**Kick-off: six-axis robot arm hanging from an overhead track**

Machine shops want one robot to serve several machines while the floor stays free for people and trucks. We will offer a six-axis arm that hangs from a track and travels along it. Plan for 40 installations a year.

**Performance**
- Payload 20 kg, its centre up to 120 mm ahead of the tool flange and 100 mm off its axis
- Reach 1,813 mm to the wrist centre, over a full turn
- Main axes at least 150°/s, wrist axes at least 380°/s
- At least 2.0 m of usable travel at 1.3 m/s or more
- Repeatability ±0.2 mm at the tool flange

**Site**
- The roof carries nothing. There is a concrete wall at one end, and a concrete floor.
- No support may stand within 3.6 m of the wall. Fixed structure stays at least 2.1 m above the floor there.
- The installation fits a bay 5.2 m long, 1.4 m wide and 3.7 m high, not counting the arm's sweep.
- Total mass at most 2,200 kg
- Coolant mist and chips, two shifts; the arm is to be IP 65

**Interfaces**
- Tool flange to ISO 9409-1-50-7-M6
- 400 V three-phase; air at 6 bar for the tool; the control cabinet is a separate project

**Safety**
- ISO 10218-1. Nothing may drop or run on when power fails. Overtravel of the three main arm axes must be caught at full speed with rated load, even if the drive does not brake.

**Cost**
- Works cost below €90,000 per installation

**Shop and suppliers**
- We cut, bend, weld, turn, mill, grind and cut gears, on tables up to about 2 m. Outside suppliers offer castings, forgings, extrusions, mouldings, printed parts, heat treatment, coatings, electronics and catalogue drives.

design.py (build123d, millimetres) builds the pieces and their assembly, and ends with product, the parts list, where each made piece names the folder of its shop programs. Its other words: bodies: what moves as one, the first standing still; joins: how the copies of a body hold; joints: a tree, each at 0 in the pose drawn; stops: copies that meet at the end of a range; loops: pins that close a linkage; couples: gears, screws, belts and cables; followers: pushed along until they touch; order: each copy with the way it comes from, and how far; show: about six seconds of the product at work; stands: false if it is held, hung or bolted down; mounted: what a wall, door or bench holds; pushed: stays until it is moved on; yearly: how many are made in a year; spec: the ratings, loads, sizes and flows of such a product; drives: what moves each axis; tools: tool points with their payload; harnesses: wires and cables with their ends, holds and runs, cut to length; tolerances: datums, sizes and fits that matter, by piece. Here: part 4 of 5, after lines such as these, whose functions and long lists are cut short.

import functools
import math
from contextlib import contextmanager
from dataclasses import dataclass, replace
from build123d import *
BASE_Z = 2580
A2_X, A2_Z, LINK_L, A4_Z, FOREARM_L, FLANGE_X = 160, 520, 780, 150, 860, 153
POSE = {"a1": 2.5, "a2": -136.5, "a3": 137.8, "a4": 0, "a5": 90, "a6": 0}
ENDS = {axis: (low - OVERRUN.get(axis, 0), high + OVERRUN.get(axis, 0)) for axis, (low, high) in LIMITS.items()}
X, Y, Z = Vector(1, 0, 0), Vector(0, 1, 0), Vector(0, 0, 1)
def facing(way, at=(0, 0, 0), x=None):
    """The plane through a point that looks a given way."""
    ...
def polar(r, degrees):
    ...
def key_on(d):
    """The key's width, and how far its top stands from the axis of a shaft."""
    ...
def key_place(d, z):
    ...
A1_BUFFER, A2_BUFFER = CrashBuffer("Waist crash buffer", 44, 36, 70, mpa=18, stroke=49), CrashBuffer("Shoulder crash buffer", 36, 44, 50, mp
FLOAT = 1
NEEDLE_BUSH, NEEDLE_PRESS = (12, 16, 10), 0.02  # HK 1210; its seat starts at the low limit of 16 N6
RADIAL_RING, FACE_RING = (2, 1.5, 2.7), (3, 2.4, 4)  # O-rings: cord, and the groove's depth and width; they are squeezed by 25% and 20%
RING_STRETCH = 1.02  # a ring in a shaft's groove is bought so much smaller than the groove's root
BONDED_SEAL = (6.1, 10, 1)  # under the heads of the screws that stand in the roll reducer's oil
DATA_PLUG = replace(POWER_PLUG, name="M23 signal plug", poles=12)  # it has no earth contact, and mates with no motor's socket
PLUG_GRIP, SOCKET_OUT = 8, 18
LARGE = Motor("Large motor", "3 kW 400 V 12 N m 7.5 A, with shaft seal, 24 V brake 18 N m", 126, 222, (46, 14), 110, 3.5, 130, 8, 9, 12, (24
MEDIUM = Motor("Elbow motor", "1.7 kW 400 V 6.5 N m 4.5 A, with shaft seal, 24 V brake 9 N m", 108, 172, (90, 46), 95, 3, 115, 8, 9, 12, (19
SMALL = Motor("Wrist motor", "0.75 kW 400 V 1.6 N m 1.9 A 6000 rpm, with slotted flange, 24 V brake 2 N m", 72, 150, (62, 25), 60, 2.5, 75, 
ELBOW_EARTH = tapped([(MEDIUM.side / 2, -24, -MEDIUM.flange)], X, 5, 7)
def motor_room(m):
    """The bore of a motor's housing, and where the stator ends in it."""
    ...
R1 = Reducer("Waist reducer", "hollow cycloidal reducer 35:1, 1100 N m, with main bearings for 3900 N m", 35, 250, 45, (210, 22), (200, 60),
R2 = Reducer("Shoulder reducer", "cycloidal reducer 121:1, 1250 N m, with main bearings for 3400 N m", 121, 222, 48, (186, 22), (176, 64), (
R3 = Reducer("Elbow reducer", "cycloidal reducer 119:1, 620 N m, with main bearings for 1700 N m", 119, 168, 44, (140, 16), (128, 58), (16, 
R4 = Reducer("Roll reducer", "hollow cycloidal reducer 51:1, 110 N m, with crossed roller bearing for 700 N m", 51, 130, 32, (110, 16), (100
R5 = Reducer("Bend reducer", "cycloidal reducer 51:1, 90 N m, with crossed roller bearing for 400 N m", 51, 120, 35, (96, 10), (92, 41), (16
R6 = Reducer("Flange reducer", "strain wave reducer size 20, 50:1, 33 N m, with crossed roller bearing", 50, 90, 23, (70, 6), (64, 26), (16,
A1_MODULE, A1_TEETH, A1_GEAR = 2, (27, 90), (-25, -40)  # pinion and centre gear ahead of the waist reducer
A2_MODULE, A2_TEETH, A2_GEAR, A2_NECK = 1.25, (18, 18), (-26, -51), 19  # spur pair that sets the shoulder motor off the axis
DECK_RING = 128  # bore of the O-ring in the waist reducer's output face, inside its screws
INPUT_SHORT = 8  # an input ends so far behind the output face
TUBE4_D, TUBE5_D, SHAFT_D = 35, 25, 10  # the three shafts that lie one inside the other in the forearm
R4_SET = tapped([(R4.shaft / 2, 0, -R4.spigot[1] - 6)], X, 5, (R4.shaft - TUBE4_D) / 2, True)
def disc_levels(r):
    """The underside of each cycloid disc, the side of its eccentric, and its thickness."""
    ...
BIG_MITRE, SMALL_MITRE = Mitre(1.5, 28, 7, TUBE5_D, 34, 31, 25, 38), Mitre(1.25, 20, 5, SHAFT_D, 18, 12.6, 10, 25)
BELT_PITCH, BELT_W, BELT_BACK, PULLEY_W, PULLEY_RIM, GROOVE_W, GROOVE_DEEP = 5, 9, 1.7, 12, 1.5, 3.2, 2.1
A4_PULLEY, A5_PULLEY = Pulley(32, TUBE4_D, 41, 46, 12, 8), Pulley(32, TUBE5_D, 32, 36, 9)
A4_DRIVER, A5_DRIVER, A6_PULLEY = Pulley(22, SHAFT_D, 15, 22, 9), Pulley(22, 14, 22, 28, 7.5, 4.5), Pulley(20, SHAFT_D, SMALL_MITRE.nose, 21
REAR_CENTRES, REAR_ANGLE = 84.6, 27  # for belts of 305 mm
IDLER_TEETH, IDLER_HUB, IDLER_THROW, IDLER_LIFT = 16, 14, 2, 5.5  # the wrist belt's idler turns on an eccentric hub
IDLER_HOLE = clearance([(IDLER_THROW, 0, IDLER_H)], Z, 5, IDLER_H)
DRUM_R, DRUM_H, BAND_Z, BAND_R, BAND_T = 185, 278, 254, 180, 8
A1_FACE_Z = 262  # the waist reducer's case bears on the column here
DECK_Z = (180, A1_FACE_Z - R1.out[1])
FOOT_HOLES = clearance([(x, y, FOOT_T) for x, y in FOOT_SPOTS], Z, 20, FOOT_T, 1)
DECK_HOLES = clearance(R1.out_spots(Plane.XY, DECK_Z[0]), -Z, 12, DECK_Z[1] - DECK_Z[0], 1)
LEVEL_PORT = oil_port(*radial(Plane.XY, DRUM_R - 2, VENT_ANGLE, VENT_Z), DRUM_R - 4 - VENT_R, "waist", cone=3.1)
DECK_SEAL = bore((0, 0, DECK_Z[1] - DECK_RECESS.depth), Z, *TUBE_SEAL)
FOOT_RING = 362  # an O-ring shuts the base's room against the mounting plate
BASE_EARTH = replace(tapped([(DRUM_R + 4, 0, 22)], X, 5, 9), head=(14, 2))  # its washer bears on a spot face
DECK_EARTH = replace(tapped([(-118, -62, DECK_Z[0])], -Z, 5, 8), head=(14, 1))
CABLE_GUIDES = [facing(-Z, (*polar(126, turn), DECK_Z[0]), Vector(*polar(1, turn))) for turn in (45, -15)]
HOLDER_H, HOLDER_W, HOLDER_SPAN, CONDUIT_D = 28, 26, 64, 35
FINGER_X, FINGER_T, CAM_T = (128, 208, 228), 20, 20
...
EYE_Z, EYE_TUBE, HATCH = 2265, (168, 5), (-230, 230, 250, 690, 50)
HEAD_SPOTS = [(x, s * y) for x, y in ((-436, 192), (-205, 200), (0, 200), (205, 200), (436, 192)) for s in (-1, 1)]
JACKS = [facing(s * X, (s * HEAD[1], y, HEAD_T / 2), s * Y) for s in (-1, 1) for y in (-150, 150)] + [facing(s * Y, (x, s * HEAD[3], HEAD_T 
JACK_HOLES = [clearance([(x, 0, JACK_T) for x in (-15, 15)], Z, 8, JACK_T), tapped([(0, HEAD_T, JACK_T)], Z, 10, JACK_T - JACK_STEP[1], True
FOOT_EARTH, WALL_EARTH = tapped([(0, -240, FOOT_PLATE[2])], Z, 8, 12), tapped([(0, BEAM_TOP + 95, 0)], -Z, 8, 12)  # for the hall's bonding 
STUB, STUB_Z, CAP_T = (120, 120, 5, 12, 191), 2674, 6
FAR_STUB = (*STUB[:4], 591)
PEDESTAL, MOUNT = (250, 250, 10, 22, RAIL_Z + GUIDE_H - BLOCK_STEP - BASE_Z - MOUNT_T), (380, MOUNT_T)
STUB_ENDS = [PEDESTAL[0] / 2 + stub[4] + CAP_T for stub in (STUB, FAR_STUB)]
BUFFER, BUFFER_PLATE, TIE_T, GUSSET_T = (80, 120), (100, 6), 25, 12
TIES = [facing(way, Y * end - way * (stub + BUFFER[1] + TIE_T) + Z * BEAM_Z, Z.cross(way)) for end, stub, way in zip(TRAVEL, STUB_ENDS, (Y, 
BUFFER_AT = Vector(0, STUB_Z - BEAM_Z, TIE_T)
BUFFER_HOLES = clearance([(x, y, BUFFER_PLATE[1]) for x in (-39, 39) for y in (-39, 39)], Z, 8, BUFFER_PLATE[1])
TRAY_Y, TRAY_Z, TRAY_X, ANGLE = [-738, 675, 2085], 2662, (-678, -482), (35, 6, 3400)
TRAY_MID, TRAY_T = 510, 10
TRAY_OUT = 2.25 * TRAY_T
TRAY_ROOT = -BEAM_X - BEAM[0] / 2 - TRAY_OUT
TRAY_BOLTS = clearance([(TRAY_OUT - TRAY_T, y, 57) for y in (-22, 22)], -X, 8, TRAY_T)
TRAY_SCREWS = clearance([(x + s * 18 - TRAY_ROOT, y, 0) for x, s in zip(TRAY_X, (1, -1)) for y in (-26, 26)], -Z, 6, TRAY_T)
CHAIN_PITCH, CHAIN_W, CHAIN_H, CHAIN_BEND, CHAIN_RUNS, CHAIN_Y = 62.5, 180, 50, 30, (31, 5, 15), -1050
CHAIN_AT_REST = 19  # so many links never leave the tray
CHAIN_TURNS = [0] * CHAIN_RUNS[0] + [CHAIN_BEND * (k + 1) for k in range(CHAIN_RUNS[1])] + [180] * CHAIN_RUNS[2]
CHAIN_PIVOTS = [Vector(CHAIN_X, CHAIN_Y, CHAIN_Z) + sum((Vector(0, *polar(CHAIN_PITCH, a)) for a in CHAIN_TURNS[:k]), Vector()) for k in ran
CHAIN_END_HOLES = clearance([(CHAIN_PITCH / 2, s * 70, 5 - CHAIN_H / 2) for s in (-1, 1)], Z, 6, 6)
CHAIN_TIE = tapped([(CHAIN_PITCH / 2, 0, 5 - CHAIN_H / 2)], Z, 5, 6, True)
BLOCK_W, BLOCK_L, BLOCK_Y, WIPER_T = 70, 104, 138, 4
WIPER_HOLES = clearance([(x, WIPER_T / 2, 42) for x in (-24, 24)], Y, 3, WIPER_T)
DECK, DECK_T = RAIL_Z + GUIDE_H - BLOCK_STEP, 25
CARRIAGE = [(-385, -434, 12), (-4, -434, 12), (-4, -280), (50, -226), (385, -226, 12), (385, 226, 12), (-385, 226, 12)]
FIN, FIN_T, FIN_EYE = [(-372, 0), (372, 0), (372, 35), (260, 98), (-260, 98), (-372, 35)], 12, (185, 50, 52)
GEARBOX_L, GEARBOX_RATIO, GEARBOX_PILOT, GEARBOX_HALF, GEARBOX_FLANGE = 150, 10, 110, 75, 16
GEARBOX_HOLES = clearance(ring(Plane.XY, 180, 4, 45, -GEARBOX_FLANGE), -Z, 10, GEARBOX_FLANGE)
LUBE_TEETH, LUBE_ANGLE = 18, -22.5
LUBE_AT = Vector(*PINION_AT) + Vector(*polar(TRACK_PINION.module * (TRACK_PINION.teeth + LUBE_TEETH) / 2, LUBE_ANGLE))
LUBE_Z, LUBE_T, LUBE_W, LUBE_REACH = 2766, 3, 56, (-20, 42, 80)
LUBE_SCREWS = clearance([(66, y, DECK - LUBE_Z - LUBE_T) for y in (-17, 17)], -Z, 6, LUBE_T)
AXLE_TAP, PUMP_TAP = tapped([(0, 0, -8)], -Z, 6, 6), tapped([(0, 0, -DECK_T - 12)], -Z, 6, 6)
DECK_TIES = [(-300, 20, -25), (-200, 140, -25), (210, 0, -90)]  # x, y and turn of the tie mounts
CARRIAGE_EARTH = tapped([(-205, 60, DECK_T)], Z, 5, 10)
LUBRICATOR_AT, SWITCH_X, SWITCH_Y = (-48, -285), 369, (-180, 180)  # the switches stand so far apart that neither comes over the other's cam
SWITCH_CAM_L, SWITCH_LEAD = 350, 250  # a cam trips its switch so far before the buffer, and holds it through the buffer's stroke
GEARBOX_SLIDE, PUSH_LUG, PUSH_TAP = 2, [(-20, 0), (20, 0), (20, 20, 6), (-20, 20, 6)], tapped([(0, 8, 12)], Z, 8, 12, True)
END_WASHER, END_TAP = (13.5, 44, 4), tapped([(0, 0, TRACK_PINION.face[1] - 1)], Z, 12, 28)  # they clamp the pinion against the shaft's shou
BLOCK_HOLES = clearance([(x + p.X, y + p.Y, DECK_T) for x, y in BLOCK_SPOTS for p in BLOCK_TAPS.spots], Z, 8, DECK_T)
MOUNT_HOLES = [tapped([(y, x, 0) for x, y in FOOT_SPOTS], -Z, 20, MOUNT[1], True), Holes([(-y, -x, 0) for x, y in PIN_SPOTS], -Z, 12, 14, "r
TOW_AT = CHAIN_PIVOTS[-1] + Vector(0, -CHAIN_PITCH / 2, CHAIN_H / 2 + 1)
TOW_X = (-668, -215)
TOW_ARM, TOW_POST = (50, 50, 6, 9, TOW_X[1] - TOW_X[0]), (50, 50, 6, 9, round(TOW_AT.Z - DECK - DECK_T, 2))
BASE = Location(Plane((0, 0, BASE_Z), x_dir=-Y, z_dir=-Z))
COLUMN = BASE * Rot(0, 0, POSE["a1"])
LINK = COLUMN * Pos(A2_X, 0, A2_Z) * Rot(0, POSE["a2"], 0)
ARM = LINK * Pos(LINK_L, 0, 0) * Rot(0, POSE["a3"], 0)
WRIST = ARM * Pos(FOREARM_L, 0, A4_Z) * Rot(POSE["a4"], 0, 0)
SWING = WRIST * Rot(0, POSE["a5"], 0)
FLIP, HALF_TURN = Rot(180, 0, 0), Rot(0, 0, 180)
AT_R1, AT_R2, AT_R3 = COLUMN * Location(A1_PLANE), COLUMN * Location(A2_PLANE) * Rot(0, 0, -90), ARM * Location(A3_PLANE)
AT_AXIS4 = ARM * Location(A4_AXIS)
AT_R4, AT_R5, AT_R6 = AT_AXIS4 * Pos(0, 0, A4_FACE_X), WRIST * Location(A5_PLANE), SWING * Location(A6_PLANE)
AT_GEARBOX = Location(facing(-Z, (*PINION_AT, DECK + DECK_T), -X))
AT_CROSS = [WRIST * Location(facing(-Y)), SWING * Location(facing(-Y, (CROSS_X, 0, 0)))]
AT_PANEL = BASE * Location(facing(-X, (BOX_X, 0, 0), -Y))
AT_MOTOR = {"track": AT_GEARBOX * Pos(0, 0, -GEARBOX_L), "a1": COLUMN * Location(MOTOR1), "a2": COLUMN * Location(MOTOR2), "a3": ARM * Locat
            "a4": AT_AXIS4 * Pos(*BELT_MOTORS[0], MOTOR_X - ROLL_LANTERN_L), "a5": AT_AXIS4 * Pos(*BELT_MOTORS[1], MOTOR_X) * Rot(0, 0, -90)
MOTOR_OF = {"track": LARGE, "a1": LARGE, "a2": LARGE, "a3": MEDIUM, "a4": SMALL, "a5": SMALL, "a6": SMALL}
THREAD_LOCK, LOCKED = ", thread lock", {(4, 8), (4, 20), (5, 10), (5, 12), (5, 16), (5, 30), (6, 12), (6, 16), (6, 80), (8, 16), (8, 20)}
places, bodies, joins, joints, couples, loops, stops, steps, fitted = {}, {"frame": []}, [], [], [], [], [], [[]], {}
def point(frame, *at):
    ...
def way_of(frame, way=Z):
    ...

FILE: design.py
def copy_of(piece, body, place):
    places.setdefault(piece, []).append(place)
    name = f"{piece}-{len(places[piece])}"
    bodies.setdefault(body, []).append(name)
    return name


def place_of(copy):
    piece, number = copy.rsplit("-", 1)
    return places[piece][int(number) - 1]


def step(names, way, travel=300, **words):
    steps[-1].append({"put": names, **words} if {"in_place", "path"} & set(words) else {"put": names, "from": way, "travel": travel, **words})


def put(piece, body, place, way=None, weld=(), press=None, **words):
    """One copy, which comes from the way given or from its own +z."""
    # weld names the seams that hold a piece at its step; its other seams are welded too
    name = copy_of(piece, body, place)
    step([name], way or way_of(place), **words)
    joins.extend([name, other, "weld"] for other in weld)
    if press:
        joins.append([name, press, "press"])
    return name


def put_all(piece, body, where, **words):
    names = [copy_of(piece, body, place) for place in where]
    step(names, way_of(where[0]), **words)
    return names


def screws(size, length, body, frame, holes, travel=0):
    return put_all(f"Cap screw M{size}x{length}" + THREAD_LOCK * ((size, length) in LOCKED), body, [frame * seat for seat in holes.seats()], travel=travel + length + 2)


def put_sideways(piece, body, where, centre, lift):
    """Copies that stand round a centre under an overhang: each is brought in from outside, and then lowered."""
    for place in where:
        up, out = way_of(place), place.position - centre
        put(piece, body, place, path=[up * lift, (out - up * out.dot(up)).normalized() * 150])


def set_screw(length, body, frame, hole, tip, **words):
    """tip: how far from the axis the screw bears on the key."""
    put(f"Set screw M{hole.d}x{length}{THREAD_LOCK}", body, frame * Location(facing(X, (tip + length, 0, hole.spots[0].Z))), travel=150, **words)


def key(body, frame, seat):
    put("Key 3x3x10", body, frame * key_place(*seat), way_of(frame, X), travel=5)


def mitre_gear(g, body, frame):
    size = "Large" if g is BIG_MITRE else "Small"
    put(f"{size} shim pack", body, frame, -way_of(frame))
    name = put(f"{size} mitre gear", body, frame, -way_of(frame))
    set_screw(3, body, frame, g.set_screw(), key_on(g.bore)[1])
    return name


def taper_plug(body, frame, hole):
    put(f"Taper plug M{hole.d}", body, frame * hole.seats()[0] * Pos(0, 0, -2), travel=14)


@contextmanager
def aside(name, way, **words):
    """What is put within is built on the bench, and then comes as one."""
    steps.append([])
    yield
    built = steps.pop()
    steps[-1].append({"group": name, "steps": built})
    step([f"@{name}"], way, **words)


def hinge(name, on, frame, moves=None, **words):
    joints.append({"name": name, "type": "hinge", "on": on, "moves": moves or name, "at": frame.position, "axis": way_of(frame), **words})


def main_axis(name, on, moves, frame):
    hinge(name, on, frame, moves, range=[round(limit - POSE[name], 1) for limit in ENDS[name]])


def couple(follows, drive, ratio, between, **words):
    couples.append({"follows": follows, "drive": drive, "ratio": ratio, "between": between, **words})


def bearing(number, place, shaft, seat, way=None, floats=False, **words):
    """shaft and seat: the body and the copy that each ring sits on. A floating bearing is pressed on its shaft only."""
    rings = [copy_of(f"Bearing {number} {side} ring", body, place) for side, (body, _) in (("inner", shaft), ("outer", seat))]
    step(rings, way or way_of(place), **words)
    joins.extend([name, copy, "press"] for name, (_, copy) in zip(rings, (shaft,) if floats else (shaft, seat)))


def o_ring(inside, kind, body, place, **words):
    return put(f"O-ring {round(inside / RING_STRETCH) if kind is RADIAL_RING else inside}x{kind[0]}", body, place, **words)


def groove_ring(r, body, frame, **words):
    root, z0, z1 = r.grooves[0]
    o_ring(root, RADIAL_RING, body, frame * Pos(0, 0, (z0 + z1) / 2) * FLIP, **words)


def motor_seal(axis, body):
    m = MOTOR_OF[axis]
    o_ring(m.spigot - 2 * FACE_RING[0], FACE_RING, body, AT_MOTOR[axis] * Pos(0, 0, m.spigot_l + FACE_RING[1] / 2) * FLIP, travel=20)


def reducer(r, axis, frame, case, carrier, shaft, sign, turn=0):
    """Puts a reducer with its three bodies and its O-rings; sign: how its output turns about its own z when the axis turns forward."""
    out = sign * POSE[axis] % 30
    eccentric = frame * Rot(0, 0, turn - r.ratio * out)
    held = [copy_of(f"{r.name} case", case, frame), copy_of(f"{r.name} carrier", carrier, frame * Rot(0, 0, out)), copy_of(f"{r.name} input", shaft, eccentric)]
    held += [copy_of(f"{r.name} main bearing", case, frame * Pos(0, 0, z)) for z in (-r.spigot[1], r.gears[1])]
    held.append(copy_of(f"{r.name} lip seal", case, frame * Pos(0, 0, r.case) * FLIP))
    if r is R4:
        held.append(copy_of(f"{r.name} input seal", carrier, frame * Pos(0, 0, r.out[1] - INPUT_SHORT) * FLIP))
    hinge(shaft, case, frame)
    couple(shaft, axis, -sign * r.ratio, [held[2], held[1]], unit=True)
    for k, (level, side, _) in enumerate(disc_levels(r) if r.throw else []):
        name, at = f"{axis} disc {k + 1}", eccentric * Pos(side * r.throw, 0, level) * Rot(0, 0, 180 * k + (r.ratio + 1) * out)
        held.append(copy_of(f"{r.name} cycloid disc", name, at))
        hinge(name, shaft, at)
        couple(name, axis, sign * (r.ratio + 1), [held[-1], held[1]], unit=True)
    with aside(f"sealed {r.name.lower()}", way_of(frame)):
        step(held, way_of(frame))
        o_ring(r.groove[0], RADIAL_RING, case, frame * Pos(0, 0, r.groove[1]) * FLIP)
        if r is R1:
            o_ring(DECK_RING, FACE_RING, carrier, frame * Pos(0, 0, r.out[1] - FACE_RING[1] / 2))


def motor(axis, body, rotor, turn=0):
    m, frame = MOTOR_OF[axis], AT_MOTOR[axis]
    parts = {kind: copy_of(f"{m.name} {kind}", body, frame) for kind in ("housing", "stator", "brake", "resolver") + ("cap",) * (m is LARGE)}
    parts["rotor"] = copy_of(f"{m.name} rotor", rotor, frame * Rot(0, 0, turn))
    step([*parts.values(), *(copy_of(f"{m.name} bearing", body, frame * Pos(0, 0, z)) for z in (-16, motor_room(m)[1] - 10))], -way_of(frame))
    fitted[axis] = parts


def motor_screws(axis, body, length):
    m, frame = MOTOR_OF[axis], AT_MOTOR[axis]
    screws(m.screw, length, body, frame, m.screws(), m.length)
    fitted[axis]["plugs"] = [put(plug.name, body, frame * Pos(mouth), travel=PLUG_GRIP + 2) for plug, mouth in m.sockets()]


def geared_motor(axis, name, p, turn, gear, teeth):
    """A large motor with its pinion, which meshes with the gear on a reducer's input."""
    frame, rotor = AT_MOTOR[axis] * Rot(0, 0, turn), f"{axis} rotor"
    motor_seal(axis, "column")
    with aside(f"{axis} motor", -way_of(frame)):
        motor(axis, "column", rotor, turn)
        if p.journal:
            with aside(name.lower(), way_of(frame)):  # the bare pinion stands on its hub under the press, so no force goes through the motor
                pinion = put(name, rotor, frame)
                bearing("6907", frame * Pos(0, 0, p.journal[1]), (rotor, pinion), ("column", "Rotating column-1"), floats=True)
        else:
            pinion = put(name, rotor, frame)
        set_screw(6, rotor, frame, p.set_screw(), LARGE.key[1])
    motor_screws(axis, "column", 25)
    hinge(rotor, "column", frame)
    couple(rotor, f"{axis} input", -teeth[1] / teeth[0], [pinion, gear])


def holder(body, frame):
    name = put("Conduit holder", body, frame, travel=30)
    screws(5, 16, body, frame, HOLDER_HOLES)
    return name


def stop_buffer(body, frame, taps):
    seat = frame * taps.seats()[0]
    unit = [copy_of(piece, body, seat) for piece in ("Stop buffer", "Stop buffer stud")]
    joins.append([*unit, "glue"])
    step(unit, way_of(seat), 30)
    return unit[0]


def crash_buffer(b, body, place):
    name = put(b.name, body, place, way_of(place, Y), travel=60)
    screws(6, 12, body, place, b.screw())
    return name


def end_stops(joint, buffers, other):
    ends = next(j["range"] for j in joints if j["name"] == joint)
    stops.extend({"joint": joint, "at": at, "between": [buffer, other]} for at, buffer in zip(ends, buffers))


def earth_screw(body, seat, size=5, length=6):
    put(f"Lock washer M{size}", body, seat, travel=10)
    return put(f"Cap screw M{size}x{length}", body, seat * Pos(0, 0, LOCK_WASHERS[size][2]), travel=length + 4)


def tie_mount(body, frame):
    name = put("Tie mount", body, frame, travel=20)
    screws(5, 10, body, frame, TIE_HOLE)
    return name


def build_column(end):
    lean = math.degrees(math.atan((PIER_HALF[0] - PIER_HALF[1]) / PIER_H))
    foot = put("Column foot", "frame", end)
    face = lambda y: end * Location(facing(-Y, (0, y, FOOT_PLATE[2])))
    back = put("Column face", "frame", face(PIER_D / 2), Z, [foot])
    sides = [put("Column side", "frame", end * Rot(0, 0, turn) * Pos(sum(PIER_HALF) / 2 - 2 * PIER_T, 0, FOOT_PLATE[2] + PIER_H / 2) * Rot(0, 90 - lean, 0), weld=[back]) for turn in (0, 180)]
    front = put("Column face", "frame", face(PIER_T - PIER_D / 2), weld=[foot, *sides])
    put("Column sleeve", "frame", face(PIER_D / 2) * Pos(0, EYE_Z, 0), weld=[front, back], travel=400)
    put("Column head", "frame", end * Pos(0, 0, BEAM_Z - 2 * HEAD_T), weld=[front, back])


def build_track_frame(end):
    tubes, seat = [], put("Beam seat", "frame", end * Pos(0, 0, BEAM_Z - HEAD_T))
    for side, name in ((-1, "Left beam tube"), (1, "Right beam tube")):
        at = Pos(side * BEAM_X, H_END - H_L / 2, H_Z)
        tubes.append(put(name, "frame", Pos(side * BEAM_X, MID_Y, BEAM_Z + BEAM[1] / 2), weld=[seat]))
        high = put("Beam flange", "frame", at * Pos(0, 0, H_H - H_T), -Z, tubes[-1:])
        web = put("Beam web", "frame", at * Pos(-H_WEB / 2, 0, H_H / 2) * Rot(0, 90, 0), -Z, [high])
        for turn in (0, 180):
            ribs = [copy_of("Beam rib", "frame", Pos(side * BEAM_X, y, H_Z) * Rot(0, 0, turn) * Location(facing(-Y, (H_WEB / 2, RIB_T / 2, H_T)))) for y in RIB_Y]
            step(ribs, -Z)
            joins.extend([rib, web, "weld"] for rib in ribs)
        put("Beam flange", "frame", at, -Z, [web])
        put("Rail seat", "frame", Pos(side * BEAM_X, RAIL_MID, BEAM_TOP), weld=tubes[-1:])
        put("Beam cap", "frame", Location(facing(Y, (side * BEAM_X, NEAR_Y + BEAM[4], BEAM_Z + BEAM[1] / 2))), weld=tubes[-1:])
        for y in (-120, 120):
            put("Beam gusset", "frame", end * Rot(0, 0, 90 - 90 * side) * Location(facing(-Y, (BEAM_X + BEAM[0] / 2, y + GUSSET_T / 2, BEAM_Z))), Z, [seat, tubes[-1]])
    put("Wall plate", "frame", Location(facing(-Y, (0, NEAR_Y, 0))), weld=tubes)
    for tie, limit, y in zip(TIES, TRAVEL, SWITCH_Y):
        put("End tie", "frame", Location(tie), Z, tubes)
        put("Switch cam", "frame", Pos(SWITCH_X, limit + y + tie.z_dir.Y * (SWITCH_LEAD - SWITCH_CAM_L / 2), BEAM_TOP), weld=tubes[1:])
    put("Rack seat", "frame", Pos(RACK_SEAT_X, RACK_MID, BEAM_TOP), weld=tubes[:1])


def build_gantry():
    end = Pos(0, PIER_Y, 0)
    build_column(end)
    with aside("track frame", Z):
        build_track_frame(end)
    top, under = [end * Pos(x, y, BEAM_Z) for x, y in HEAD_SPOTS], [end * Pos(x, y, BEAM_Z - 2 * HEAD_T) * FLIP for x, y in HEAD_SPOTS]
    put_all("Washer M16", "frame", top)
    put_all("Cap screw M16x80", "frame", [p * Pos(0, 0, 3) for p in top])
    put_all("Washer M16", "frame", under, travel=40)
    put_all("Nut M16", "frame", [p * Pos(0, 0, 3) for p in under], travel=40)
    for name, hole in (("Column foot", FOOT_EARTH), ("Wall plate", WALL_EARTH)):
        earth_screw("frame", places[name][0] * hole.seats()[0], 8, 10)
    for jack in JACKS:
        at = end * Pos(0, 0, BEAM_Z - 2 * HEAD_T) * Location(jack)
        put("Jack block", "frame", at, travel=40)
        screws(8, 30, "frame", at, JACK_HOLES[0])
        put("Set screw M10x20" + THREAD_LOCK, "frame", at * JACK_HOLES[1].seats()[0], travel=30)
    for bed, seat in (("Left rail bed", "Rail seat-1"), ("Right rail bed", "Rail seat-2"), ("Rack bed", "Rack seat-1")):
        joins.append([put(bed, "frame", place_of(seat), in_place="poured"), seat, "glue"])
    for side in (-1, 1):
        at = Pos(side * BEAM_X, RAIL_MID, RAIL_Z)
        unit, seals = [copy_of("Profile rail", "frame", at)], []
        for y in (-BLOCK_Y, BLOCK_Y):
            unit.append(copy_of("Guide block", "carriage", Pos(side * BEAM_X, y, RAIL_Z)))
            seals += [Pos(side * BEAM_X, y, RAIL_Z) * Rot(0, 0, turn) * Pos(0, (BLOCK_L + WIPER_T) / 2) for turn in (0, 180)]
        unit += [copy_of("Guide end seal", "carriage", seal) for seal in seals]
        step(unit, Z)
        covered = [p for p in RAIL_HOLES.spots if abs(abs(p.Y + RAIL_MID) - BLOCK_Y) < BLOCK_L / 2 + 8]
        screws(8, 35, "frame", at, replace(RAIL_HOLES, spots=[p for p in RAIL_HOLES.spots if p not in covered]))
        screws(8, 35, "frame", at, replace(RAIL_HOLES, spots=covered))
        steps[-1][-1]["aside"] = {block: Y * BLOCK_Y for block in unit[1:]}
        for seal in seals:
            screws(3, 10, "carriage", seal, WIPER_HOLES)
    put("Rack", "frame", Pos(RACK_X, RACK_MID, RAIL_Z))
    screws(8, 45, "frame", places["Rack"][0], RACK_HOLES)
    brackets = [Pos(TRAY_ROOT, y, TRAY_Z) for y in TRAY_Y]
    for k, at in enumerate(brackets):
        with aside(f"tray bracket {k + 1}", -X):
            bracket = put("Tray bracket", "frame", at)
            put("Tray gusset", "frame", at * Location(facing(Y, (TRAY_OUT - TRAY_T, -CAP_T / 2, TRAY_T), -X)), Z, [bracket])
        screws(8, 20, "frame", at, TRAY_BOLTS)
    for name, x, turn in zip(("Outer tray angle", "Inner tray angle"), TRAY_X, (0, 180)):
        put(name, "frame", Pos(x, TRAY_MID, TRAY_Z + TRAY_T) * Rot(0, 0, turn))
    for at in brackets:
        screws(6, 16, "frame", at, TRAY_SCREWS)
    for tie in TIES:
        seat = Location(tie) * Pos(BUFFER_AT)
        unit = [copy_of(piece, "frame", seat) for piece in ("Buffer", "Buffer plate")]
        joins.append([*unit, "glue"])
        step(unit, tie.z_dir, 30)
        screws(8, 16, "frame", seat, BUFFER_HOLES)


def build_lubrication():
    lube = Pos(LUBE_AT.X, LUBE_AT.Y, LUBE_Z)
    with aside("lubricating pinion", -Z):
        put("Lubricator bracket", "carriage", lube)
        step([copy_of("Felt pinion axle", "carriage", lube), copy_of("Felt pinion", "felt pinion", lube * Pos(0, 0, 9) * Rot(0, 0, LUBE_ANGLE + 180 / LUBE_TEETH))], Z)
        put("Hose elbow", "carriage", lube * AXLE_TAP.seats()[0])
    screws(6, 12, "carriage", lube, LUBE_SCREWS)
    hinge("felt pinion", "carriage", lube * FLIP)
    put("Lubricator", "carriage", Pos(*LUBRICATOR_AT, DECK + DECK_T))
    put("Hose elbow", "carriage", places["Lubricator"][0] * Rot(0, 0, -30) * PUMP_TAP.seats()[0], travel=10)

def build_carriage():
    deck, upright = Pos(0, 0, DECK), Rot(90, 0, 0)
    joints.append({"name": "track", "type": "slide", "on": "frame", "moves": "carriage", "at": [BEAM_X, 0, RAIL_Z], "axis": Y, "range": TRAVEL})
    with aside("carriage", Z):
        top = put("Carriage plate", "carriage", deck)
        pedestal = put("Pedestal", "carriage", Pos(0, 0, DECK - PEDESTAL[4] / 2) * upright, -Z, [top])
        for way, name, size, end in zip((-Y, Y), ("Striker tube", "Far striker tube"), (STUB, FAR_STUB), STUB_ENDS):
            stub = put(name, "carriage", Pos(way * (PEDESTAL[0] + size[4]) / 2 + Z * STUB_Z), way, [pedestal])
            put("Striker cap", "carriage", Location(facing(way, way * (end - CAP_T) + Z * STUB_Z)), weld=[stub])
            put("Carriage rib", "carriage", Location(facing(-Y, (0, way.Y * (CARRIAGE[-1][1] - FIN_T / 2 - 1) + FIN_T / 2, DECK + DECK_T))), Z, [top])
        mount = put("Mounting plate", "carriage", Pos(0, 0, BASE_Z), -Z, [pedestal])
        post = put("Tow post", "carriage", Pos(TOW_X[1] - 33, TOW_AT.Y, DECK + DECK_T + TOW_POST[4] / 2) * upright, Z, [top])
        put("Tow arm", "carriage", Pos(sum(TOW_X) / 2, TOW_AT.Y, TOW_AT.Z + TOW_ARM[1] / 2) * Rot(0, 0, 90), Z, [post])
        push = Location(facing(X, (PINION_AT[0] + GEARBOX_HALF + 5, PINION_AT[1], DECK + DECK_T)))
        put("Push lug", "carriage", push, Z, [top])
        build_lubrication()
    screws(8, 30, "carriage", deck, BLOCK_HOLES)
    for p in MOUNT_HOLES[1].spots:
        put("Dowel 12x24", "carriage", Pos(p.X, p.Y, BASE_Z - 10), -Z, press=mount, travel=30)
    with aside("track drive", Z):
        unit = [copy_of(f"Track gearbox {kind}", body, AT_GEARBOX) for kind, body in (("case", "carriage"), ("output", "track pinion"), ("input", "track rotor"))]
        step(unit, Z)
        pinion = put("Track pinion", "track pinion", AT_GEARBOX)
        set_screw(8, "track pinion", AT_GEARBOX, TRACK_PINION.set_screw(), 19)
        put("End washer", "track pinion", AT_GEARBOX * Pos(0, 0, TRACK_PINION.face[1]))
        put("Cap screw M12x25" + THREAD_LOCK, "track pinion", AT_GEARBOX * Pos(0, 0, TRACK_PINION.face[1] + END_WASHER[2]))
    put_all("Washer M10", "carriage", [AT_GEARBOX * seat for seat in GEARBOX_HOLES.seats()], travel=20)
    screws(10, 35, "carriage", AT_GEARBOX * Pos(0, 0, -2), GEARBOX_HOLES)
    put("Cap screw M8x20" + THREAD_LOCK, "carriage", push * PUSH_TAP.seats()[0] * Pos(0, 0, 3), travel=22)
    motor("track", "carriage", "track rotor")
    motor_screws("track", "carriage", 25)
    hinge("track pinion", "carriage", AT_GEARBOX)
    hinge("track rotor", "carriage", AT_GEARBOX)
    couple("track pinion", "track", -360 / (RACK_PITCH * TRACK_PINION.teeth), [pinion, "Rack-1"])
    couple("track rotor", "track pinion", GEARBOX_RATIO, unit[:0:-1], unit=True)
    couple("felt pinion", "track pinion", -TRACK_PINION.teeth / LUBE_TEETH, ["Felt pinion-1", pinion])
    put_all("Limit switch", "carriage", [Pos(SWITCH_X, y, DECK + DECK_T) for y in SWITCH_Y])
    fitted["deck ties"] = [tie_mount("carriage", Pos(x, y, DECK + DECK_T) * Rot(0, 0, turn)) for x, y, turn in DECK_TIES]
    fitted["carriage earth"] = earth_screw("carriage", deck * CARRIAGE_EARTH.seats()[0])


def build_chain():
    lying = lambda at, turn: Location(Plane(at, x_dir=(0, *polar(1, turn)), z_dir=(0, *polar(1, turn + 90))))
    first, last = lying(CHAIN_PIVOTS[0] - Y * CHAIN_PITCH, 0), lying(CHAIN_PIVOTS[-1], 180)
    body, link = "frame", put("Energy chain end link", "frame", first)
    screws(6, 12, "frame", first, CHAIN_END_HOLES)
    for k, (at, turn) in enumerate(zip(CHAIN_PIVOTS, CHAIN_TURNS)):
        if k >= CHAIN_AT_REST:
            bent = turn - CHAIN_TURNS[k - 1]
            hinge(f"chain {k}", body, Location(facing(X, at)), limp=True, range=[-bent - (k > CHAIN_AT_REST), CHAIN_BEND + 1 - bent])
            body = f"chain {k}"
        # The links snap together; those that never leave the tray are hinged too, but stand with the frame
        before, link = link, put("Energy chain link", body, lying(at, turn), in_place="opened")
        if body == "frame":
            joins.append([link, before, "linked"])
    put("Energy chain end link", "carriage", last, in_place="opened")
    screws(6, 12, "carriage", last, CHAIN_END_HOLES)
    fitted["chain ties"] = [tie_mount(on, end * CHAIN_TIE.seats()[0] * Rot(0, 0, 90)) for on, end in (("frame", first), ("carriage", last))]
    loops.append({"between": [body, "carriage"], "at": CHAIN_PIVOTS[-1], "axis": X})


def build_waist():
    main_axis("a1", "carriage", "column", COLUMN * Pos(0, 0, A1_FACE_Z))
    base = put("Base frame", "carriage", BASE)
    put("Cable tube seal", "carriage", BASE * Pos(DECK_SEAL.spots[0] - Z * DECK_SEAL.depth), press=base)
    put("Breather valve", "carriage", BASE * LEVEL_PORT[1].seats()[0], travel=14)
    buffers = [crash_buffer(A1_BUFFER, "carriage", BASE * Location(seat)) for seat in BAND_SEATS]
    with aside("stop band", way_of(BASE)):
        band = put("Stop band", "stop band", BASE * Pos(0, 0, BAND_Z + BAND_GAP) * Rot(0, 0, 90))
        cam = put("Stop cam", "stop band", BASE * Location(facing(Y, (-BAND_OUT, -CAM_T / 2, BAND_Z + BAND_GAP), -X)), way_of(BASE, -X), [band])
        for way, z in ((Z, 0), (-Z, BAND_W)):
            put("Stop gusset", "stop band", BASE * Location(facing(way, (0, 0, BAND_Z + BAND_GAP + z), -X)), way_of(BASE, -X), [band, cam])
    hinge("stop band", "carriage", BASE * Pos(0, 0, BAND_Z), range=[-BAND_SWING, BAND_SWING])  # a loose hoop, which the drum centres only within its gap
    end_stops("stop band", buffers, "Stop cam-1")
    with aside("column", way_of(BASE)):
        column = put("Rotating column", "column", COLUMN)
        reducer(R1, "a1", AT_R1, "column", "carriage", "a1 input", 1)
        screws(10, 60, "column", AT_R1, R1.case_screws())
    screws(12, 40, "carriage", BASE, DECK_HOLES)
    put("Cable seal", "column", COLUMN * Pos(0, 0, GROMMET_Z[0]), press=put("Cable tube", "column", COLUMN, press=column))
    fitted["column tie"] = tie_mount("column", COLUMN * COLUMN_TIE.seats()[0])
    finger = COLUMN * Location(Plane.XZ.offset(-FINGER_T / 2))
    put("Stop finger", "column", finger, way_of(COLUMN, X))
    screws(8, 45, "column", COLUMN, FINGER_SCREW)
    put("Needle bush", "column", COLUMN * NEEDLE_SEAT.seats()[0] * Pos(0, 0, -NEEDLE_BUSH[2]), press=column)
    geared_motor("a1", "Waist pinion", A1_PINION, mesh_turn(AT_MOTOR["a1"], places["Waist reducer input"][0], *A1_TEETH), "Waist reducer input-1", A1_TEETH)
    bracket = COLUMN * Pos(0, 0, BRACKET_Z)
    put("Conduit plate", "column", bracket)
    screws(8, 16, "column", bracket, BRACKET_HOLES[0])
    fitted["column holders"] = [holder("column", bracket * at * Pos(0, 0, BRACKET_T)) for at in COLUMN_HOLDERS]
    put("Eye bolt", "column", COLUMN * Pos(EYE_AT) * Rot(0, 0, 60))
    taper_plug("column", COLUMN, WAIST_DRAIN[1])
    put_all("Oil plug", "column", [COLUMN * seat for seat in SHOULDER_OIL.seats()], travel=12)
    fitted["column earths"] = [earth_screw("column", COLUMN * seat) for seat in COLUMN_EARTHS.seats()]


def mesh_turn(pinion, gear, z_pinion, z_gear):
    """How far a pinion is turned in its frame to mesh with a gear on a parallel axis."""
    toward = lambda a, b: -Vector(*list((a.inverse() * b).position)[:2]).get_signed_angle(X, Z)
    return toward(pinion, gear) + 180 / z_pinion + toward(gear, pinion) % (360 / z_gear) * z_gear / z_pinion


def build_shoulder():
    main_axis("a2", "column", "link", AT_R2 * FLIP)
    reducer(R2, "a2", AT_R2, "column", "link", "a2 input", -1)
    screws(10, 65, "column", AT_R2, R2.case_screws())
    geared_motor("a2", "Shoulder pinion", A2_PINION, mesh_turn(AT_MOTOR["a2"], places["Shoulder reducer input"][0], *A2_TEETH), "Shoulder reducer input-1", A2_TEETH)
    buffers = [crash_buffer(A2_BUFFER, "column", COLUMN * Location(seat)) for seat in HORN_SEATS]
    with aside("link arm", way_of(AT_R2)):
        end_stops("a2", buffers, put("Link arm", "link", LINK))
        fitted["elbow buffers"] = [stop_buffer("link", LINK, A3_LUG.taps(side)) for side in (1, -1)]
    screws(12, 40, "link", LINK, LINK_HOLES[0])
    fitted["link holders"] = [[holder("link", LINK * Location(facing(-Y, (x, y, z), Z))) for x, y in LINK_PADS] for z in CONDUIT_Z]


def build_cross_shaft(k, housing):
    """A cartridge with its shaft, bearings, mitre gear and pulley; k: 0 on axis 5, 1 under the flange."""
    body, seat = ("a6 lower shaft", "a6 upper shaft")[k], AT_CROSS[k] * Pos(0, 0, -BARREL_Y[0])
    frame = AT_CROSS[k] * Rot(0, 0, 180 / SMALL_MITRE.teeth)
    with aside(body, way_of(frame)):
        cartridge, shaft = put("Bearing cartridge", housing, seat), f"Cross shaft-{k + 1}"
        if not k:
            bearing("6810", seat * Pos(0, 0, CARTRIDGE_Z[1]) * FLIP, ("wrist", cartridge), ("swing", "Swing frame-1"), floats=True)
        groove_ring(CARTRIDGE, housing, seat)
        put("Cross shaft seal", housing, frame * Pos(0, 0, CROSS_COLLAR[2] - 1) * FLIP, way_of(frame), press=cartridge)
        bearing("6900", frame * Pos(0, 0, CROSS_COLLAR[1]) * FLIP, (body, shaft), (housing, cartridge))
        put("Cross shaft", body, frame)
        bearing("6900", frame * Pos(0, 0, CROSS_COLLAR[2]), (body, shaft), (housing, cartridge))
        for place in CROSS_SHAFT.keys:
            key(body, frame, place)
        gear = mitre_gear(SMALL_MITRE, body, frame)
    screws(4, 20, housing, seat, CARTRIDGE_HOLES)
    pulley = put("Wrist pulley", body, frame * Pos(0, 0, PULLEY_Y) * FLIP, way_of(frame))
    set_screw(4, body, frame * Pos(0, 0, PULLEY_Y) * FLIP, A6_PULLEY.set_screw(), A6_PULLEY.key[1])
    hinge(body, housing, frame)
    return gear, pulley


def build_wrist():
    forward, along = way_of(AT_AXIS4), lambda x: AT_AXIS4 * Pos(0, 0, x)
    apex, neck = along(FOREARM_L) * FLIP, along(CIRCLIP_X) * FLIP
    main_axis("a4", "arm", "wrist", AT_R4)
    main_axis("a5", "wrist", "swing", AT_R5)
    main_axis("a6", "swing", "flange", AT_R6)
    housing = put("Wrist housing", "wrist", WRIST)
    with aside("forearm shafts", -forward, travel=560):
        middle = put("Bend tube", "a5 tube", AT_AXIS4)
        with aside("neck ring", forward):
            stop = put("Neck ring", "wrist", neck)
            put("Bend tube seal", "wrist", neck * Pos(0, 0, NECK_SEAL_Z[1]) * FLIP, press=stop)
            groove_ring(NECK_RING, "wrist", neck)
        joins.append([put("Circlip 25", "a5 tube", neck, forward), middle, "snap"])
        bearing("6005", apex * Pos(0, 0, BIG_MITRE.back), ("a5 tube", middle), ("wrist", housing), forward)
        key("a5 tube", AT_AXIS4, BEND_TUBE.keys[1])
        big = mitre_gear(BIG_MITRE, "a5 tube", apex)
        with aside("flange shaft", forward, travel=1100):
            inner = put("Flange shaft", "a6 shaft", AT_AXIS4 * HALF_TURN)
            for k, at in enumerate((along(STEADY_X[1]) * FLIP, along(STEADY_X[0])), 1):
                with aside(f"steady {k}", -forward, travel=720):
                    bush = put("Guide bush", "a5 tube", at)
                    bearing("6700", at * Pos(0, 0, 1), ("a6 shaft", inner), ("a5 tube", bush), -way_of(at))
                    o_ring(BUSH_ROOT, RADIAL_RING, "a5 tube", at * Pos(0, 0, BUSH_RING_Z), press=middle)  # it grips the tube by its squeeze
            put("Flange shaft seal", "a5 tube", along(SHAFT_COLLAR[2] - SEALS["Flange shaft seal"][2] - 1), press=middle)
            bearing("6800", apex * Pos(0, 0, SMALL_MITRE.back), ("a6 shaft", inner), ("a5 tube", middle), forward)
            key("a6 shaft", AT_AXIS4 * HALF_TURN, FLANGE_SHAFT.keys[1])
            small = mitre_gear(SMALL_MITRE, "a6 shaft", apex * HALF_TURN)
        bearing("6800", along(TUBE5_X[0]), ("a6 shaft", inner), ("a5 tube", middle), -forward, floats=True)
    for hole in NECK_SETS:
        put("Set screw M4x8" + THREAD_LOCK, "wrist", WRIST * Location(facing(hole.way, X * hole.spots[0].X + hole.way * (NECK_RING.grooves[1][0] / 2 + 8))), travel=14)
    bearing("6305", along(FOREARM_L + ROOT_X + ROOT_SEAT.depth - FLOAT) * FLIP, ("a5 tube", middle), ("wrist", housing), floats=True, travel=600)
    hinge("a5 tube", "wrist", apex)
    hinge("a6 shaft", "wrist", apex)
    with aside("bend reducer", way_of(AT_R5)):
        turn = 180 / BIG_MITRE.teeth
        reducer(R5, "a5", AT_R5, "wrist", "swing", "a5 input", 1, turn=turn)
        at = AT_R5 * Pos(0, 0, -BARREL_Y[1]) * Rot(0, 0, turn)
        couple("a5 tube", "a5 input", -1, [big, mitre_gear(BIG_MITRE, "a5 input", at)])
    screws(5, 45, "wrist", AT_R5, R5.case_screws())
    put("Swing frame", "swing", SWING, way_of(SWING, X))
    put("Cheek cap", "swing", SWING * CHEEK_PILOT.seats()[0], press="Swing frame-1")
    screws(6, 20, "swing", SWING, CHEEK_HOLES)
    lower_gear, lower_pulley = build_cross_shaft(0, "wrist")
    upper_gear, upper_pulley = build_cross_shaft(1, "swing")
    with aside("flange reducer", way_of(AT_R6)):
        reducer(R6, "a6", AT_R6, "swing", "flange", "a6 input", 1)
        at = AT_R6 * Pos(0, 0, CROSS_X - HEAD_X)
        couple("a6 upper shaft", "a6 input", -1, [upper_gear, mitre_gear(SMALL_MITRE, "a6 input", at)])
    screws(4, 30, "swing", AT_R6, R6.case_screws())
    put("Tool flange", "flange", AT_R6 * Pos(0, 0, R6.out[1]))
    screws(4, 12, "flange", places["Tool flange"][0], FLANGE_HOLES)
    # The belt is walked over the flanges while it is slack; the idler goes in after it, and its hub is turned until the belt is taut
    belt = put("Wrist belt", "swing", SWING * Location(facing(-Y)) * Pos(0, 0, PULLEY_Y - A6_PULLEY.length + PULLEY_W / 2), in_place="wound")
    idler = SWING * Location(facing(-Y, (0, CASE_FLOOR, 0))) * Pos(*IDLER_AT)
    step([copy_of("Belt idler hub", "swing", idler), copy_of("Belt idler wheel", "belt idler", idler)], way_of(idler))
    screws(5, 30, "swing", idler, IDLER_HOLE)
    hinge("belt idler", "swing", idler)
    couple("belt idler", "a6 upper shaft", A6_PULLEY.teeth / IDLER_TEETH, ["Belt idler wheel-1", upper_pulley], belt=belt)
    couple("a6 lower shaft", "a6 upper shaft", 1, [lower_pulley, upper_pulley], belt=belt)
    couple("a6 shaft", "a6 lower shaft", -1, [small, lower_gear])
    # The belt cover, like the motor plate, the wrist motors and the connector plate, is bedded in sealant that isn't drawn
    put("Belt cover", "swing", SWING * Location(facing(-Y, (0, CASE_Y[1], 0))))
    screws(4, 20, "swing", places["Belt cover"][0], COVER_HOLES)
    with aside("roll unit", -forward, travel=600):
        put("Roll housing", "arm", AT_AXIS4 * Rot(0, 0, SLEEVE_TURN))
        with aside("roll reducer", forward):
            reducer(R4, "a4", AT_R4, "arm", "wrist", "a4 tube", 1)
            with aside("roll tube", -forward):
                put("Roll tube", "a4 tube", AT_AXIS4)
                key("a4 tube", AT_AXIS4, ROLL_TUBE.keys[1])
            set_screw(5, "a4 tube", AT_R4, R4_SET, key_on(TUBE4_D)[1])
        screws(5, 45, "arm", AT_R4, R4.case_screws())
    put_all("Bonded seal M6", "wrist", [AT_R4 * seat for seat in R4.out_screws().seats()], travel=90)
    screws(6, 80, "wrist", AT_R4 * Pos(0, 0, -BONDED_SEAL[2]), R4.out_screws())
    put("Roll seal", "arm", along(ROLL_SEAL_X[0]), -forward, press="Roll housing-1", travel=500)
    for body, frame, ports in (("arm", places["Roll housing"][0], ROLL_OIL), ("wrist", WRIST, BARREL_OIL), ("swing", SWING, HEAD_OIL)):
        for _, thread in ports:
            taper_plug(body, frame, thread)


def build_roll_driver(rotor):
    """The roll motor with its lantern, coupling, shaft and pulley."""
    frame = AT_MOTOR["a4"] * Pos(0, 0, ROLL_LANTERN_L)
    at, coupling = frame * Pos(0, 0, DRIVER_Z[1]), frame * Pos(0, 0, DRIVER_MOUTH) * FLIP
    lantern = put("Roll lantern", "arm", frame)
    with aside("pulley shaft", -way_of(frame)):
        shaft = put("Pulley shaft", rotor, frame)
        bearing("6200", frame * Pos(0, 0, DRIVER_COLLAR[1]) * FLIP, (rotor, shaft), ("arm", lantern))
        bearing("6200", frame * Pos(0, 0, DRIVER_COLLAR[2]), (rotor, shaft), ("arm", lantern))
        key(rotor, frame, PULLEY_SHAFT.keys[0])
    joins.append([put("Circlip 30", "arm", frame * Pos(0, 0, DRIVER_Z[0]) * FLIP), lantern, "snap"])
    key(rotor, frame, PULLEY_SHAFT.keys[1])
    driver = put("Roll motor pulley", rotor, at)
    set_screw(4, rotor, at, A4_DRIVER.set_screw(), A4_DRIVER.key[1])
    with aside("roll motor", -way_of(frame)):
        motor("a4", "arm", rotor)
        put("Coupling", rotor, coupling, way_of(frame))
        set_screw(4, rotor, coupling, COUPLING_SETS[1], SMALL.key[1])
    set_screw(5, rotor, coupling, COUPLING_SETS[0], key_on(SHAFT_D)[1])
    put("Oil plug", "arm", frame * ROLL_LANTERN_PORT.seats()[0])
    return driver


def build_bend_driver(rotor):
    at = AT_MOTOR["a5"] * Pos(0, 0, 4)
    motor("a5", "arm", rotor)
    driver = put("Bend motor pulley", rotor, at)
    set_screw(5, rotor, at, A5_DRIVER.set_screw(), SMALL.key[1])
    return driver

def build_forearm():
    back, along = -way_of(AT_AXIS4), lambda x: AT_AXIS4 * Pos(0, 0, x)
    main_axis("a3", "link", "arm", AT_R3 * FLIP)
    housing = put("Arm housing", "arm", ARM)
    end_stops("a3", fitted["elbow buffers"], housing)
    reducer(R3, "a3", AT_R3, "arm", "link", "a3 rotor", 1)
    screws(6, 60, "arm", AT_R3, R3.case_screws())
    with aside("wrist", -back, travel=450):
        build_wrist()
    put_sideways("Cap screw M6x30", "arm", [ARM * seat for seat in ARM_HOLES.seats()], AT_AXIS4.position, 31)
    bearing("6907", along(BULKHEAD_X[0]), ("a4 tube", "Roll tube-1"), ("arm", housing), back, floats=True)
    driven = []
    for name, body, shaft, at, p in (("Roll pulley", "a4 tube", ROLL_TUBE, along(BULKHEAD_X[0]) * FLIP, A4_PULLEY), ("Bend pulley", "a5 tube", BEND_TUBE, along(A5_PULLEY_X) * FLIP, A5_PULLEY)):
        key(body, AT_AXIS4, shaft.keys[0])
        pulley = put(name, body, at, back)
        set_screw(4, body, at, p.set_screw(), p.key[1], path=[way_of(at, X) * 150] if p is A4_PULLEY else [way_of(at, X) * 16, back * 150])
        belt_at = at * Pos(0, 0, p.length - PULLEY_W / 2) * Rot(0, 0, -REAR_ANGLE if p is A4_PULLEY else REAR_ANGLE)
        driven.append((pulley, body, put("Motor belt", "arm", belt_at, in_place="wound")))
    bearing("6805", along(TUBE5_X[0]), ("a5 tube", "Bend tube-1"), ("arm", "Motor plate-1"), back, floats=True)
    put("Oil plug", "arm", ARM * ROLL_PORT.seats()[0])
    for p in PLATE_PINS.spots:
        put("Dowel 5x16", "arm", ARM * Location(facing(-X, p + X * 8)), press=housing)
    put("Motor plate", "arm", along(ARM_X[0]), back)
    screws(5, 16, "arm", along(ARM_X[0]), PLATE_HOLES)
    # Each belt is guided by one flange on each pulley, so a motor's pulley slides into it; the motor is then drawn back in its slots
    for (axis, build, p, sign, length), (pulley, body, belt) in zip((("a4", build_roll_driver, A4_DRIVER, 1, 80), ("a5", build_bend_driver, A5_DRIVER, -1, 16)), driven):
        rotor = f"{axis} rotor"
        with aside(f"{axis} motor", back):
            driver = build(rotor)
        motor_screws(axis, "arm", length)
        hinge(rotor, "arm", AT_MOTOR[axis])
        couple(rotor, body, sign * A4_PULLEY.teeth / p.teeth, [driver, pulley], belt=belt)
    for port in BELT_PORTS:
        taper_plug("arm", ARM, port)
    coupling = along(TUBE5_X[0]) * HALF_TURN * FLIP
    key("a6 shaft", AT_AXIS4 * HALF_TURN, FLANGE_SHAFT.keys[0])
    put("Coupling", "a6 shaft", coupling)
    set_screw(5, "a6 shaft", coupling, COUPLING_SETS[0], key_on(SHAFT_D)[1])
    put("Motor lantern", "arm", along(MOTOR_X) * HALF_TURN, back)
    motor("a6", "arm", "a6 shaft", 270)
    motor_screws("a6", "arm", 65)
    set_screw(4, "a6 shaft", coupling, COUPLING_SETS[1], SMALL.key[1])
    put("Oil plug", "arm", places["Motor lantern"][0] * LANTERN_PORT.seats()[0])
    put_all("Oil plug", "arm", [ARM * seat for seat in ELBOW_OIL.seats()], travel=12)
    fitted["arm earth"] = earth_screw("arm", ARM * ARM_EARTH.seats()[0])
    motor_seal("a3", "arm")
    motor("a3", "arm", "a3 rotor", -R3.ratio * (POSE["a3"] % 30))
    fitted["motor earth"] = earth_screw("arm", AT_MOTOR["a3"] * ELBOW_EARTH.seats()[0])
    motor_screws("a3", "arm", 25)
    fitted["arm ties"] = [tie_mount("arm", ARM * holes.seats()[0] * Rot(0, 0, 90)) for holes in ARM_TIES]
    put("Load plate", "arm", ARM * Pos(0, 0, LOAD_Z))
    screws(8, 16, "arm", places["Load plate"][0], LOAD_HOLES)
    for name, plane, feet, length in (("Clamp bracket", CLAMP_PLANE, CLAMP_FEET, 12), ("Outlet bracket", OUTLET_PLANE, OUTLET_FEET, 16)):
        put(name, "arm", ARM * Location(plane), travel=30)
        screws(6, length, "arm", ARM * Location(plane), feet)
    seats = [ARM * Location(facing(s * X, (CLAMP_X + 2 * s, *CLAMP_AT), -s * Z)) for s in (-1, 1)]
    fitted["arm holders"] = []
    for k, at in enumerate(seats):
        with aside(f"conduit end {k + 1}", way_of(ARM, -Y), travel=50):
            fitted["arm holders"].append(put("Conduit end holder", "arm", at))
            clip = put("Hose clip", "arm", at * Location(facing(Y, (0, HOLDER_W / 2, HOLDER_H))) * Rot(0, 0, 180 * (1 - k)))
            joins.append([clip, fitted["arm holders"][k], "clamp"])
    screws(5, 30, "arm", seats[1], HOLDER_HOLES)
    put_all("Nut M5", "arm", [seats[0] * seat * Rot(0, 0, 30) for seat in HOLDER_HOLES.seats()], travel=8)
    fitted["outlets"] = put_all("Bulkhead union", "arm", [ARM * Location(OUTLET_PLANE) * seat for seat in OUTLET_PORTS.seats()], travel=30)


def build_connector_plate():
    outside = AT_PANEL * Pos(0, 0, PANEL_T)
    board = AT_PANEL * Pos(*BOARD_AT, PANEL_T - STANDOFF_L) * FLIP
    joins.append([put("Cable liner", "carriage", BASE, way_of(BASE, -Z), travel=DECK_Z[0]), "Base frame-1", "glue"])
    for guide in (BASE * Location(plane) for plane in CABLE_GUIDES):
        put("Cable guide", "carriage", guide)
        screws(5, 16, "carriage", guide, HOLDER_HOLES)
    with aside("connector plate", way_of(AT_PANEL)):
        panel = put("Connector plate", "carriage", AT_PANEL)
        for x, y in BOARD_SPOTS:
            put("Standoff", "carriage", outside * Pos(BOARD_AT[0] + x, BOARD_AT[1] + y) * FLIP, press=panel)
        put("Resolver board", "carriage", board)
        put_all("Cap screw M3x6", "carriage", [board * Pos(x, y, BOARD_T) for x, y in BOARD_SPOTS])
        put("Motor socket", "carriage", outside * Pos(*X30_AT))
        screws(4, 8, "carriage", outside * Pos(*X30_AT), X30_SCREWS)
        put("Contact insert", "carriage", outside * Pos(*X30_AT), -way_of(outside))
        screws(3, 10, "carriage", outside * Pos(*X30_AT), INSERT_HOLES)
        put("Data socket", "carriage", outside * Pos(*X31_AT))
        fitted["inlets"] = put_all("Bulkhead union", "carriage", [outside * Pos(*at) for at in AIR_AT])
        post = AT_PANEL * Location(POST_PLANE)
        put("Harness post", "carriage", post)
        screws(5, 10, "carriage", post, POST_HOLES)
        fitted["earths"] = [earth_screw("carriage", post * seat) for seat in POST_EARTHS.seats()]
        put("Screen clamp", "carriage", post * POST_CLAMP)
        screws(5, 16, "carriage", post * POST_CLAMP, HOLDER_HOLES)
    screws(5, 12, "carriage", AT_PANEL, PANEL_SCREWS)
    fitted["base earth"] = earth_screw("carriage", BASE * DECK_EARTH.seats()[0])
    earth_screw("carriage", BASE * BASE_EARTH.seats()[0])  # a spare terminal for the user's equipment
    o_ring(FOOT_RING, FACE_RING, "carriage", BASE * Pos(0, 0, FACE_RING[1] / 2) * FLIP, travel=20)


build_gantry()
build_carriage()
build_chain()
with aside("robot", -Z, travel=300):
    build_waist()
    build_shoulder()
    with aside("forearm", -way_of(AT_R3)):
        build_forearm()
    screws(10, 35, "link", LINK, LINK_HOLES[1])
    build_connector_plate()

for piece, over, lift in (("Washer M20", 0, 10), ("Cap screw M20x45", 3, 55)):
    for seat in (BASE * seat * Pos(0, 0, over) for seat in FOOT_HOLES.seats()):
        put_sideways(piece, "carriage", [seat], X * seat.position.X, lift)

put("Motor plug hood", "carriage", places["Motor socket"][0] * Pos(0, 0, X30_H), travel=560)
screws(5, 16, "carriage", places["Motor plug hood"][0], HOOD_HOLES, 560)
fitted["data plug"] = put(DATA_PLUG.name, "carriage", places["Data socket"][0] * Pos(0, 0, 20), travel=560)

# ---------------------------------------------------------------- Wiring
# The controller and the drives stand in a cabinet of their own; its leads arrive at the fixed end of the energy chain.
#   Rail                          Source                          Reaches                                          By
#   3 x 400 V, 7.5 A each         servo drives 1, 2               motors of axes 1 and 2                           motor cable, X30, 3 x 1 PTFE
#   3 x 400 V, 4.5 A              servo drive 3                   motor of axis 3                                  motor cable, X30, 3 x 0.75 PTFE
#   3 x 400 V, 1.9 A each         servo drives 4 to 6             wrist motors                                     motor cable, X30, 3 x 0.5 PTFE
#   3 x 400 V, 7.5 A              servo drive 7                   track motor                                      6 x 1.5
#   24 V, 0.9 A or less a brake   each drive's brake output       seven brakes                                     two cores beside each motor's earth
#   24 V, 0.3 A                   the cabinet's supply            resolver board, with RS-485 to the controller    data cable, X31, J7
#   7 V, 10 kHz, 20 mA each       board: three bridges on 15 V    six resolvers; winding sensors beside them       8 x 0.14
#   7 V, 10 kHz, 20 mA            servo drive 7                   the track motor's resolver and winding sensor    8 x 0.14
#   24 V, 20 mA each              the cabinet's supply            two limit switches, to inputs of drive 7         3 x 0.25
# Earth, 4 mm2, crosses X30 on its leading contact to the harness post; from there one wire goes to the base frame, and one to the column and on to arm housing and elbow motor.
# A second wire through the chain bonds the carriage. Every wire has a screw of its own. The screens are bared in the hood's gland and under the screen clamp.
# The stop buttons on cabinet and pendant cut all seven drives, and the brakes close without current.

ARM_AXES = list(POSE)
WINDINGS = {LARGE: ("1.5", "1", 7.5, 0.9), MEDIUM: ("0.75", "0.75", 4.5, 0.7), SMALL: ("0.5", "0.5", 1.9, 0.4)}  # mm2 in the chain and in the arm, phase and brake current
RESOLVER_CORES = (("EXC{1}_P", "white"), ("SIN{0}_P", "green"), ("COS{0}_P", "grey"), ("TEMP{0}", "blue"), ("EXC{1}_N", "brown"), ("SIN{0}_N", "yellow"), ("COS{0}_N", "pink"), ("GND", "red"))
DATA_CORES = (("+24V", "red", 0.3), ("GND", "blue", 0.3), ("RS485_A", "white", 0.05), ("RS485_B", "brown", 0.05))
CONDUIT, EARTH_WIRE = "conduit 26", "4 mm2 flex green-yellow"
BASE_LOOP = [(*polar(r, turn), z) for r, turn, z in ((83, 123, 112), (107, 79, 142), *((126, turn, 152) for turn in range(45, -16, -15)),
                                                     (145, -75, 135), (155, -105, 80), (120, -135, 25), (40, -160, 75), (0, 0, 180))]


def resolver_nets(channel):
    """Two of the board's channels share one excitation; channel 0 is the track's drive."""
    return [net.format(channel, (channel + 1) // 2) if channel else "TRACK_" + net.format("", "") for net, _ in RESOLVER_CORES]


def end_on(copy, by, at, out=Z, **words):
    return {"on": copy, "by": by, "at": point(place_of(copy), at), "out": way_of(place_of(copy), out), **words}


def ring_end(screw, out):
    return end_on(screw, "ring M5", Vector(), out, row=way_of(place_of(screw)))


def plug_end(copy, socket, plug):
    return end_on(copy, f"M{plug.thread} {plug.poles}", Z * plug.length, drawn=copy, fitted_in_place=True, keyed="coded insert and label") | {"on": socket}


def motor_ends(axis):
    return {f"{axis} {kind}": plug_end(copy, fitted[axis]["housing"], plug) for kind, copy, (plug, _) in zip(("power", "resolver"), fitted[axis]["plugs"], MOTOR_OF[axis].sockets())}


def tied(mount, bundle):
    return {"tie": mount, "at": point(place_of(mount), Z * (TIE_H + bundle / 2)), "along": way_of(place_of(mount), Y)}


def clamped(copy, lean):
    return {"by": copy, "at": point(place_of(copy), Z * HOLDER_H), "along": way_of(place_of(copy), Vector(0, *polar(1, lean)))}


def led(frame, *points):
    return [point(frame, p) for p in points]


def sleeved(*via):
    return {"via": list(via), "cover": "sleeve"}


def power_cables(axis, start, end, grade):
    """The cores in the order of a motor plug's pins; at X30 each axis has six pins in turn. In the arm, which twists them, they are parted into two thin cables."""
    chain_mm2, arm_mm2, amps, brake = WINDINGS[MOTOR_OF[axis]]
    net = axis.upper()
    leads = ((f"{net}_U", "black", amps), (f"{net}_V", "brown", amps), ("PE", "green-yellow", 0), (f"{net}_BRAKE+", "red", brake), (f"{net}_BRAKE-", "blue", brake), (f"{net}_W", "grey", amps))
    pin = lambda at, k: str(k + (6 * ARM_AXES.index(axis) if at == "X30" else 0))
    cores = [[name, pin(start, k), pin(end, k), *rest] for k, (name, *rest) in enumerate(leads, 1)]
    kinds = {f"3x{arm_mm2} screened PTFE": cores[:2] + cores[5:], f"3x{arm_mm2} PTFE": cores[2:5]} if grade == "robot" else {f"6x{chain_mm2} screened": cores}
    return [{"kind": f"{kind} {grade} cable 600 V", "from": start, "to": end, "cores": own} for kind, own in kinds.items()]


def motor_cables(axis, drive_end, resolver_end, grade, channel=0):
    return [*power_cables(axis, drive_end, f"{axis} power", grade),
            {"kind": f"8x0.14 screened {grade} cable, twisted pairs", "from": resolver_end, "to": f"{axis} resolver",
             "cores": [[net, str(pin), str(pin), colour, 0.02] for pin, (net, (_, colour)) in enumerate(zip(resolver_nets(channel), RESOLVER_CORES), 1)]}]


def data_cable(start, end):
    return {"kind": "4x0.34 screened chain cable, twisted pairs", "from": start, "to": end, "cores": [[net, str(pin), str(pin), colour, amps] for pin, (net, colour, amps) in enumerate(DATA_CORES, 1)]}


def conduit_holds(k, prefix=""):
    copies = (fitted["column holders"][k], *fitted["link holders"][k], fitted["arm holders"][k])
    return dict(zip((prefix + name for name in ("column", "shoulder", "elbow", "arm")), map(clamped, copies, (0, 4, 8, 0))))


def board_end(number):
    return {"board": "Resolver board-1", "ref": f"J{number}", "keyed": "labels"}


harnesses = [
    {"name": "Cable set", "after": "@connector plate",
     "ends": {"X30": end_on("Contact insert-1", "heavy-duty 40", -12 * Z, -Z, drawn="Contact insert-1", amps=16, fitted_in_place=True) | {"on": "Motor socket-1"},
              "earth in": ring_end(fitted["earths"][1], X), "earth out": ring_end(fitted["earths"][2], X), "arm earth": ring_end(fitted["arm earth"], -Y),
              "motor earth": ring_end(fitted["motor earth"], X), **{f"column earth {k}": ring_end(screw, Y) for k, screw in enumerate(fitted["column earths"], 1)},
              **{f"{kind} {k}": end_on(union, "fitting", -UNION_L * Z, -Z) for kind in ("inlets", "outlets") for k, union in enumerate(fitted[kind], 1)},
              **{f"J{k}": board_end(k) for k in range(1, 7)}, **{name: end for axis in ARM_AXES for name, end in motor_ends(axis).items()}},
     "holds": {"base": clamped("Screen clamp-1", 0), "seal": {"by": "Cable seal-1", "at": point(COLUMN, 0, 0, sum(GROMMET_Z) / 2), "along": way_of(COLUMN)},
               "waist": tied(fitted["column tie"], 19), **conduit_holds(0), **conduit_holds(1, "air "),
               "fork": {"at": point(ARM, 195, 12, 58), "along": way_of(ARM, Vector(*polar(1, 135)))}, "front": tied(fitted["arm ties"][0], 18), "rear": tied(fitted["arm ties"][1], 18)},
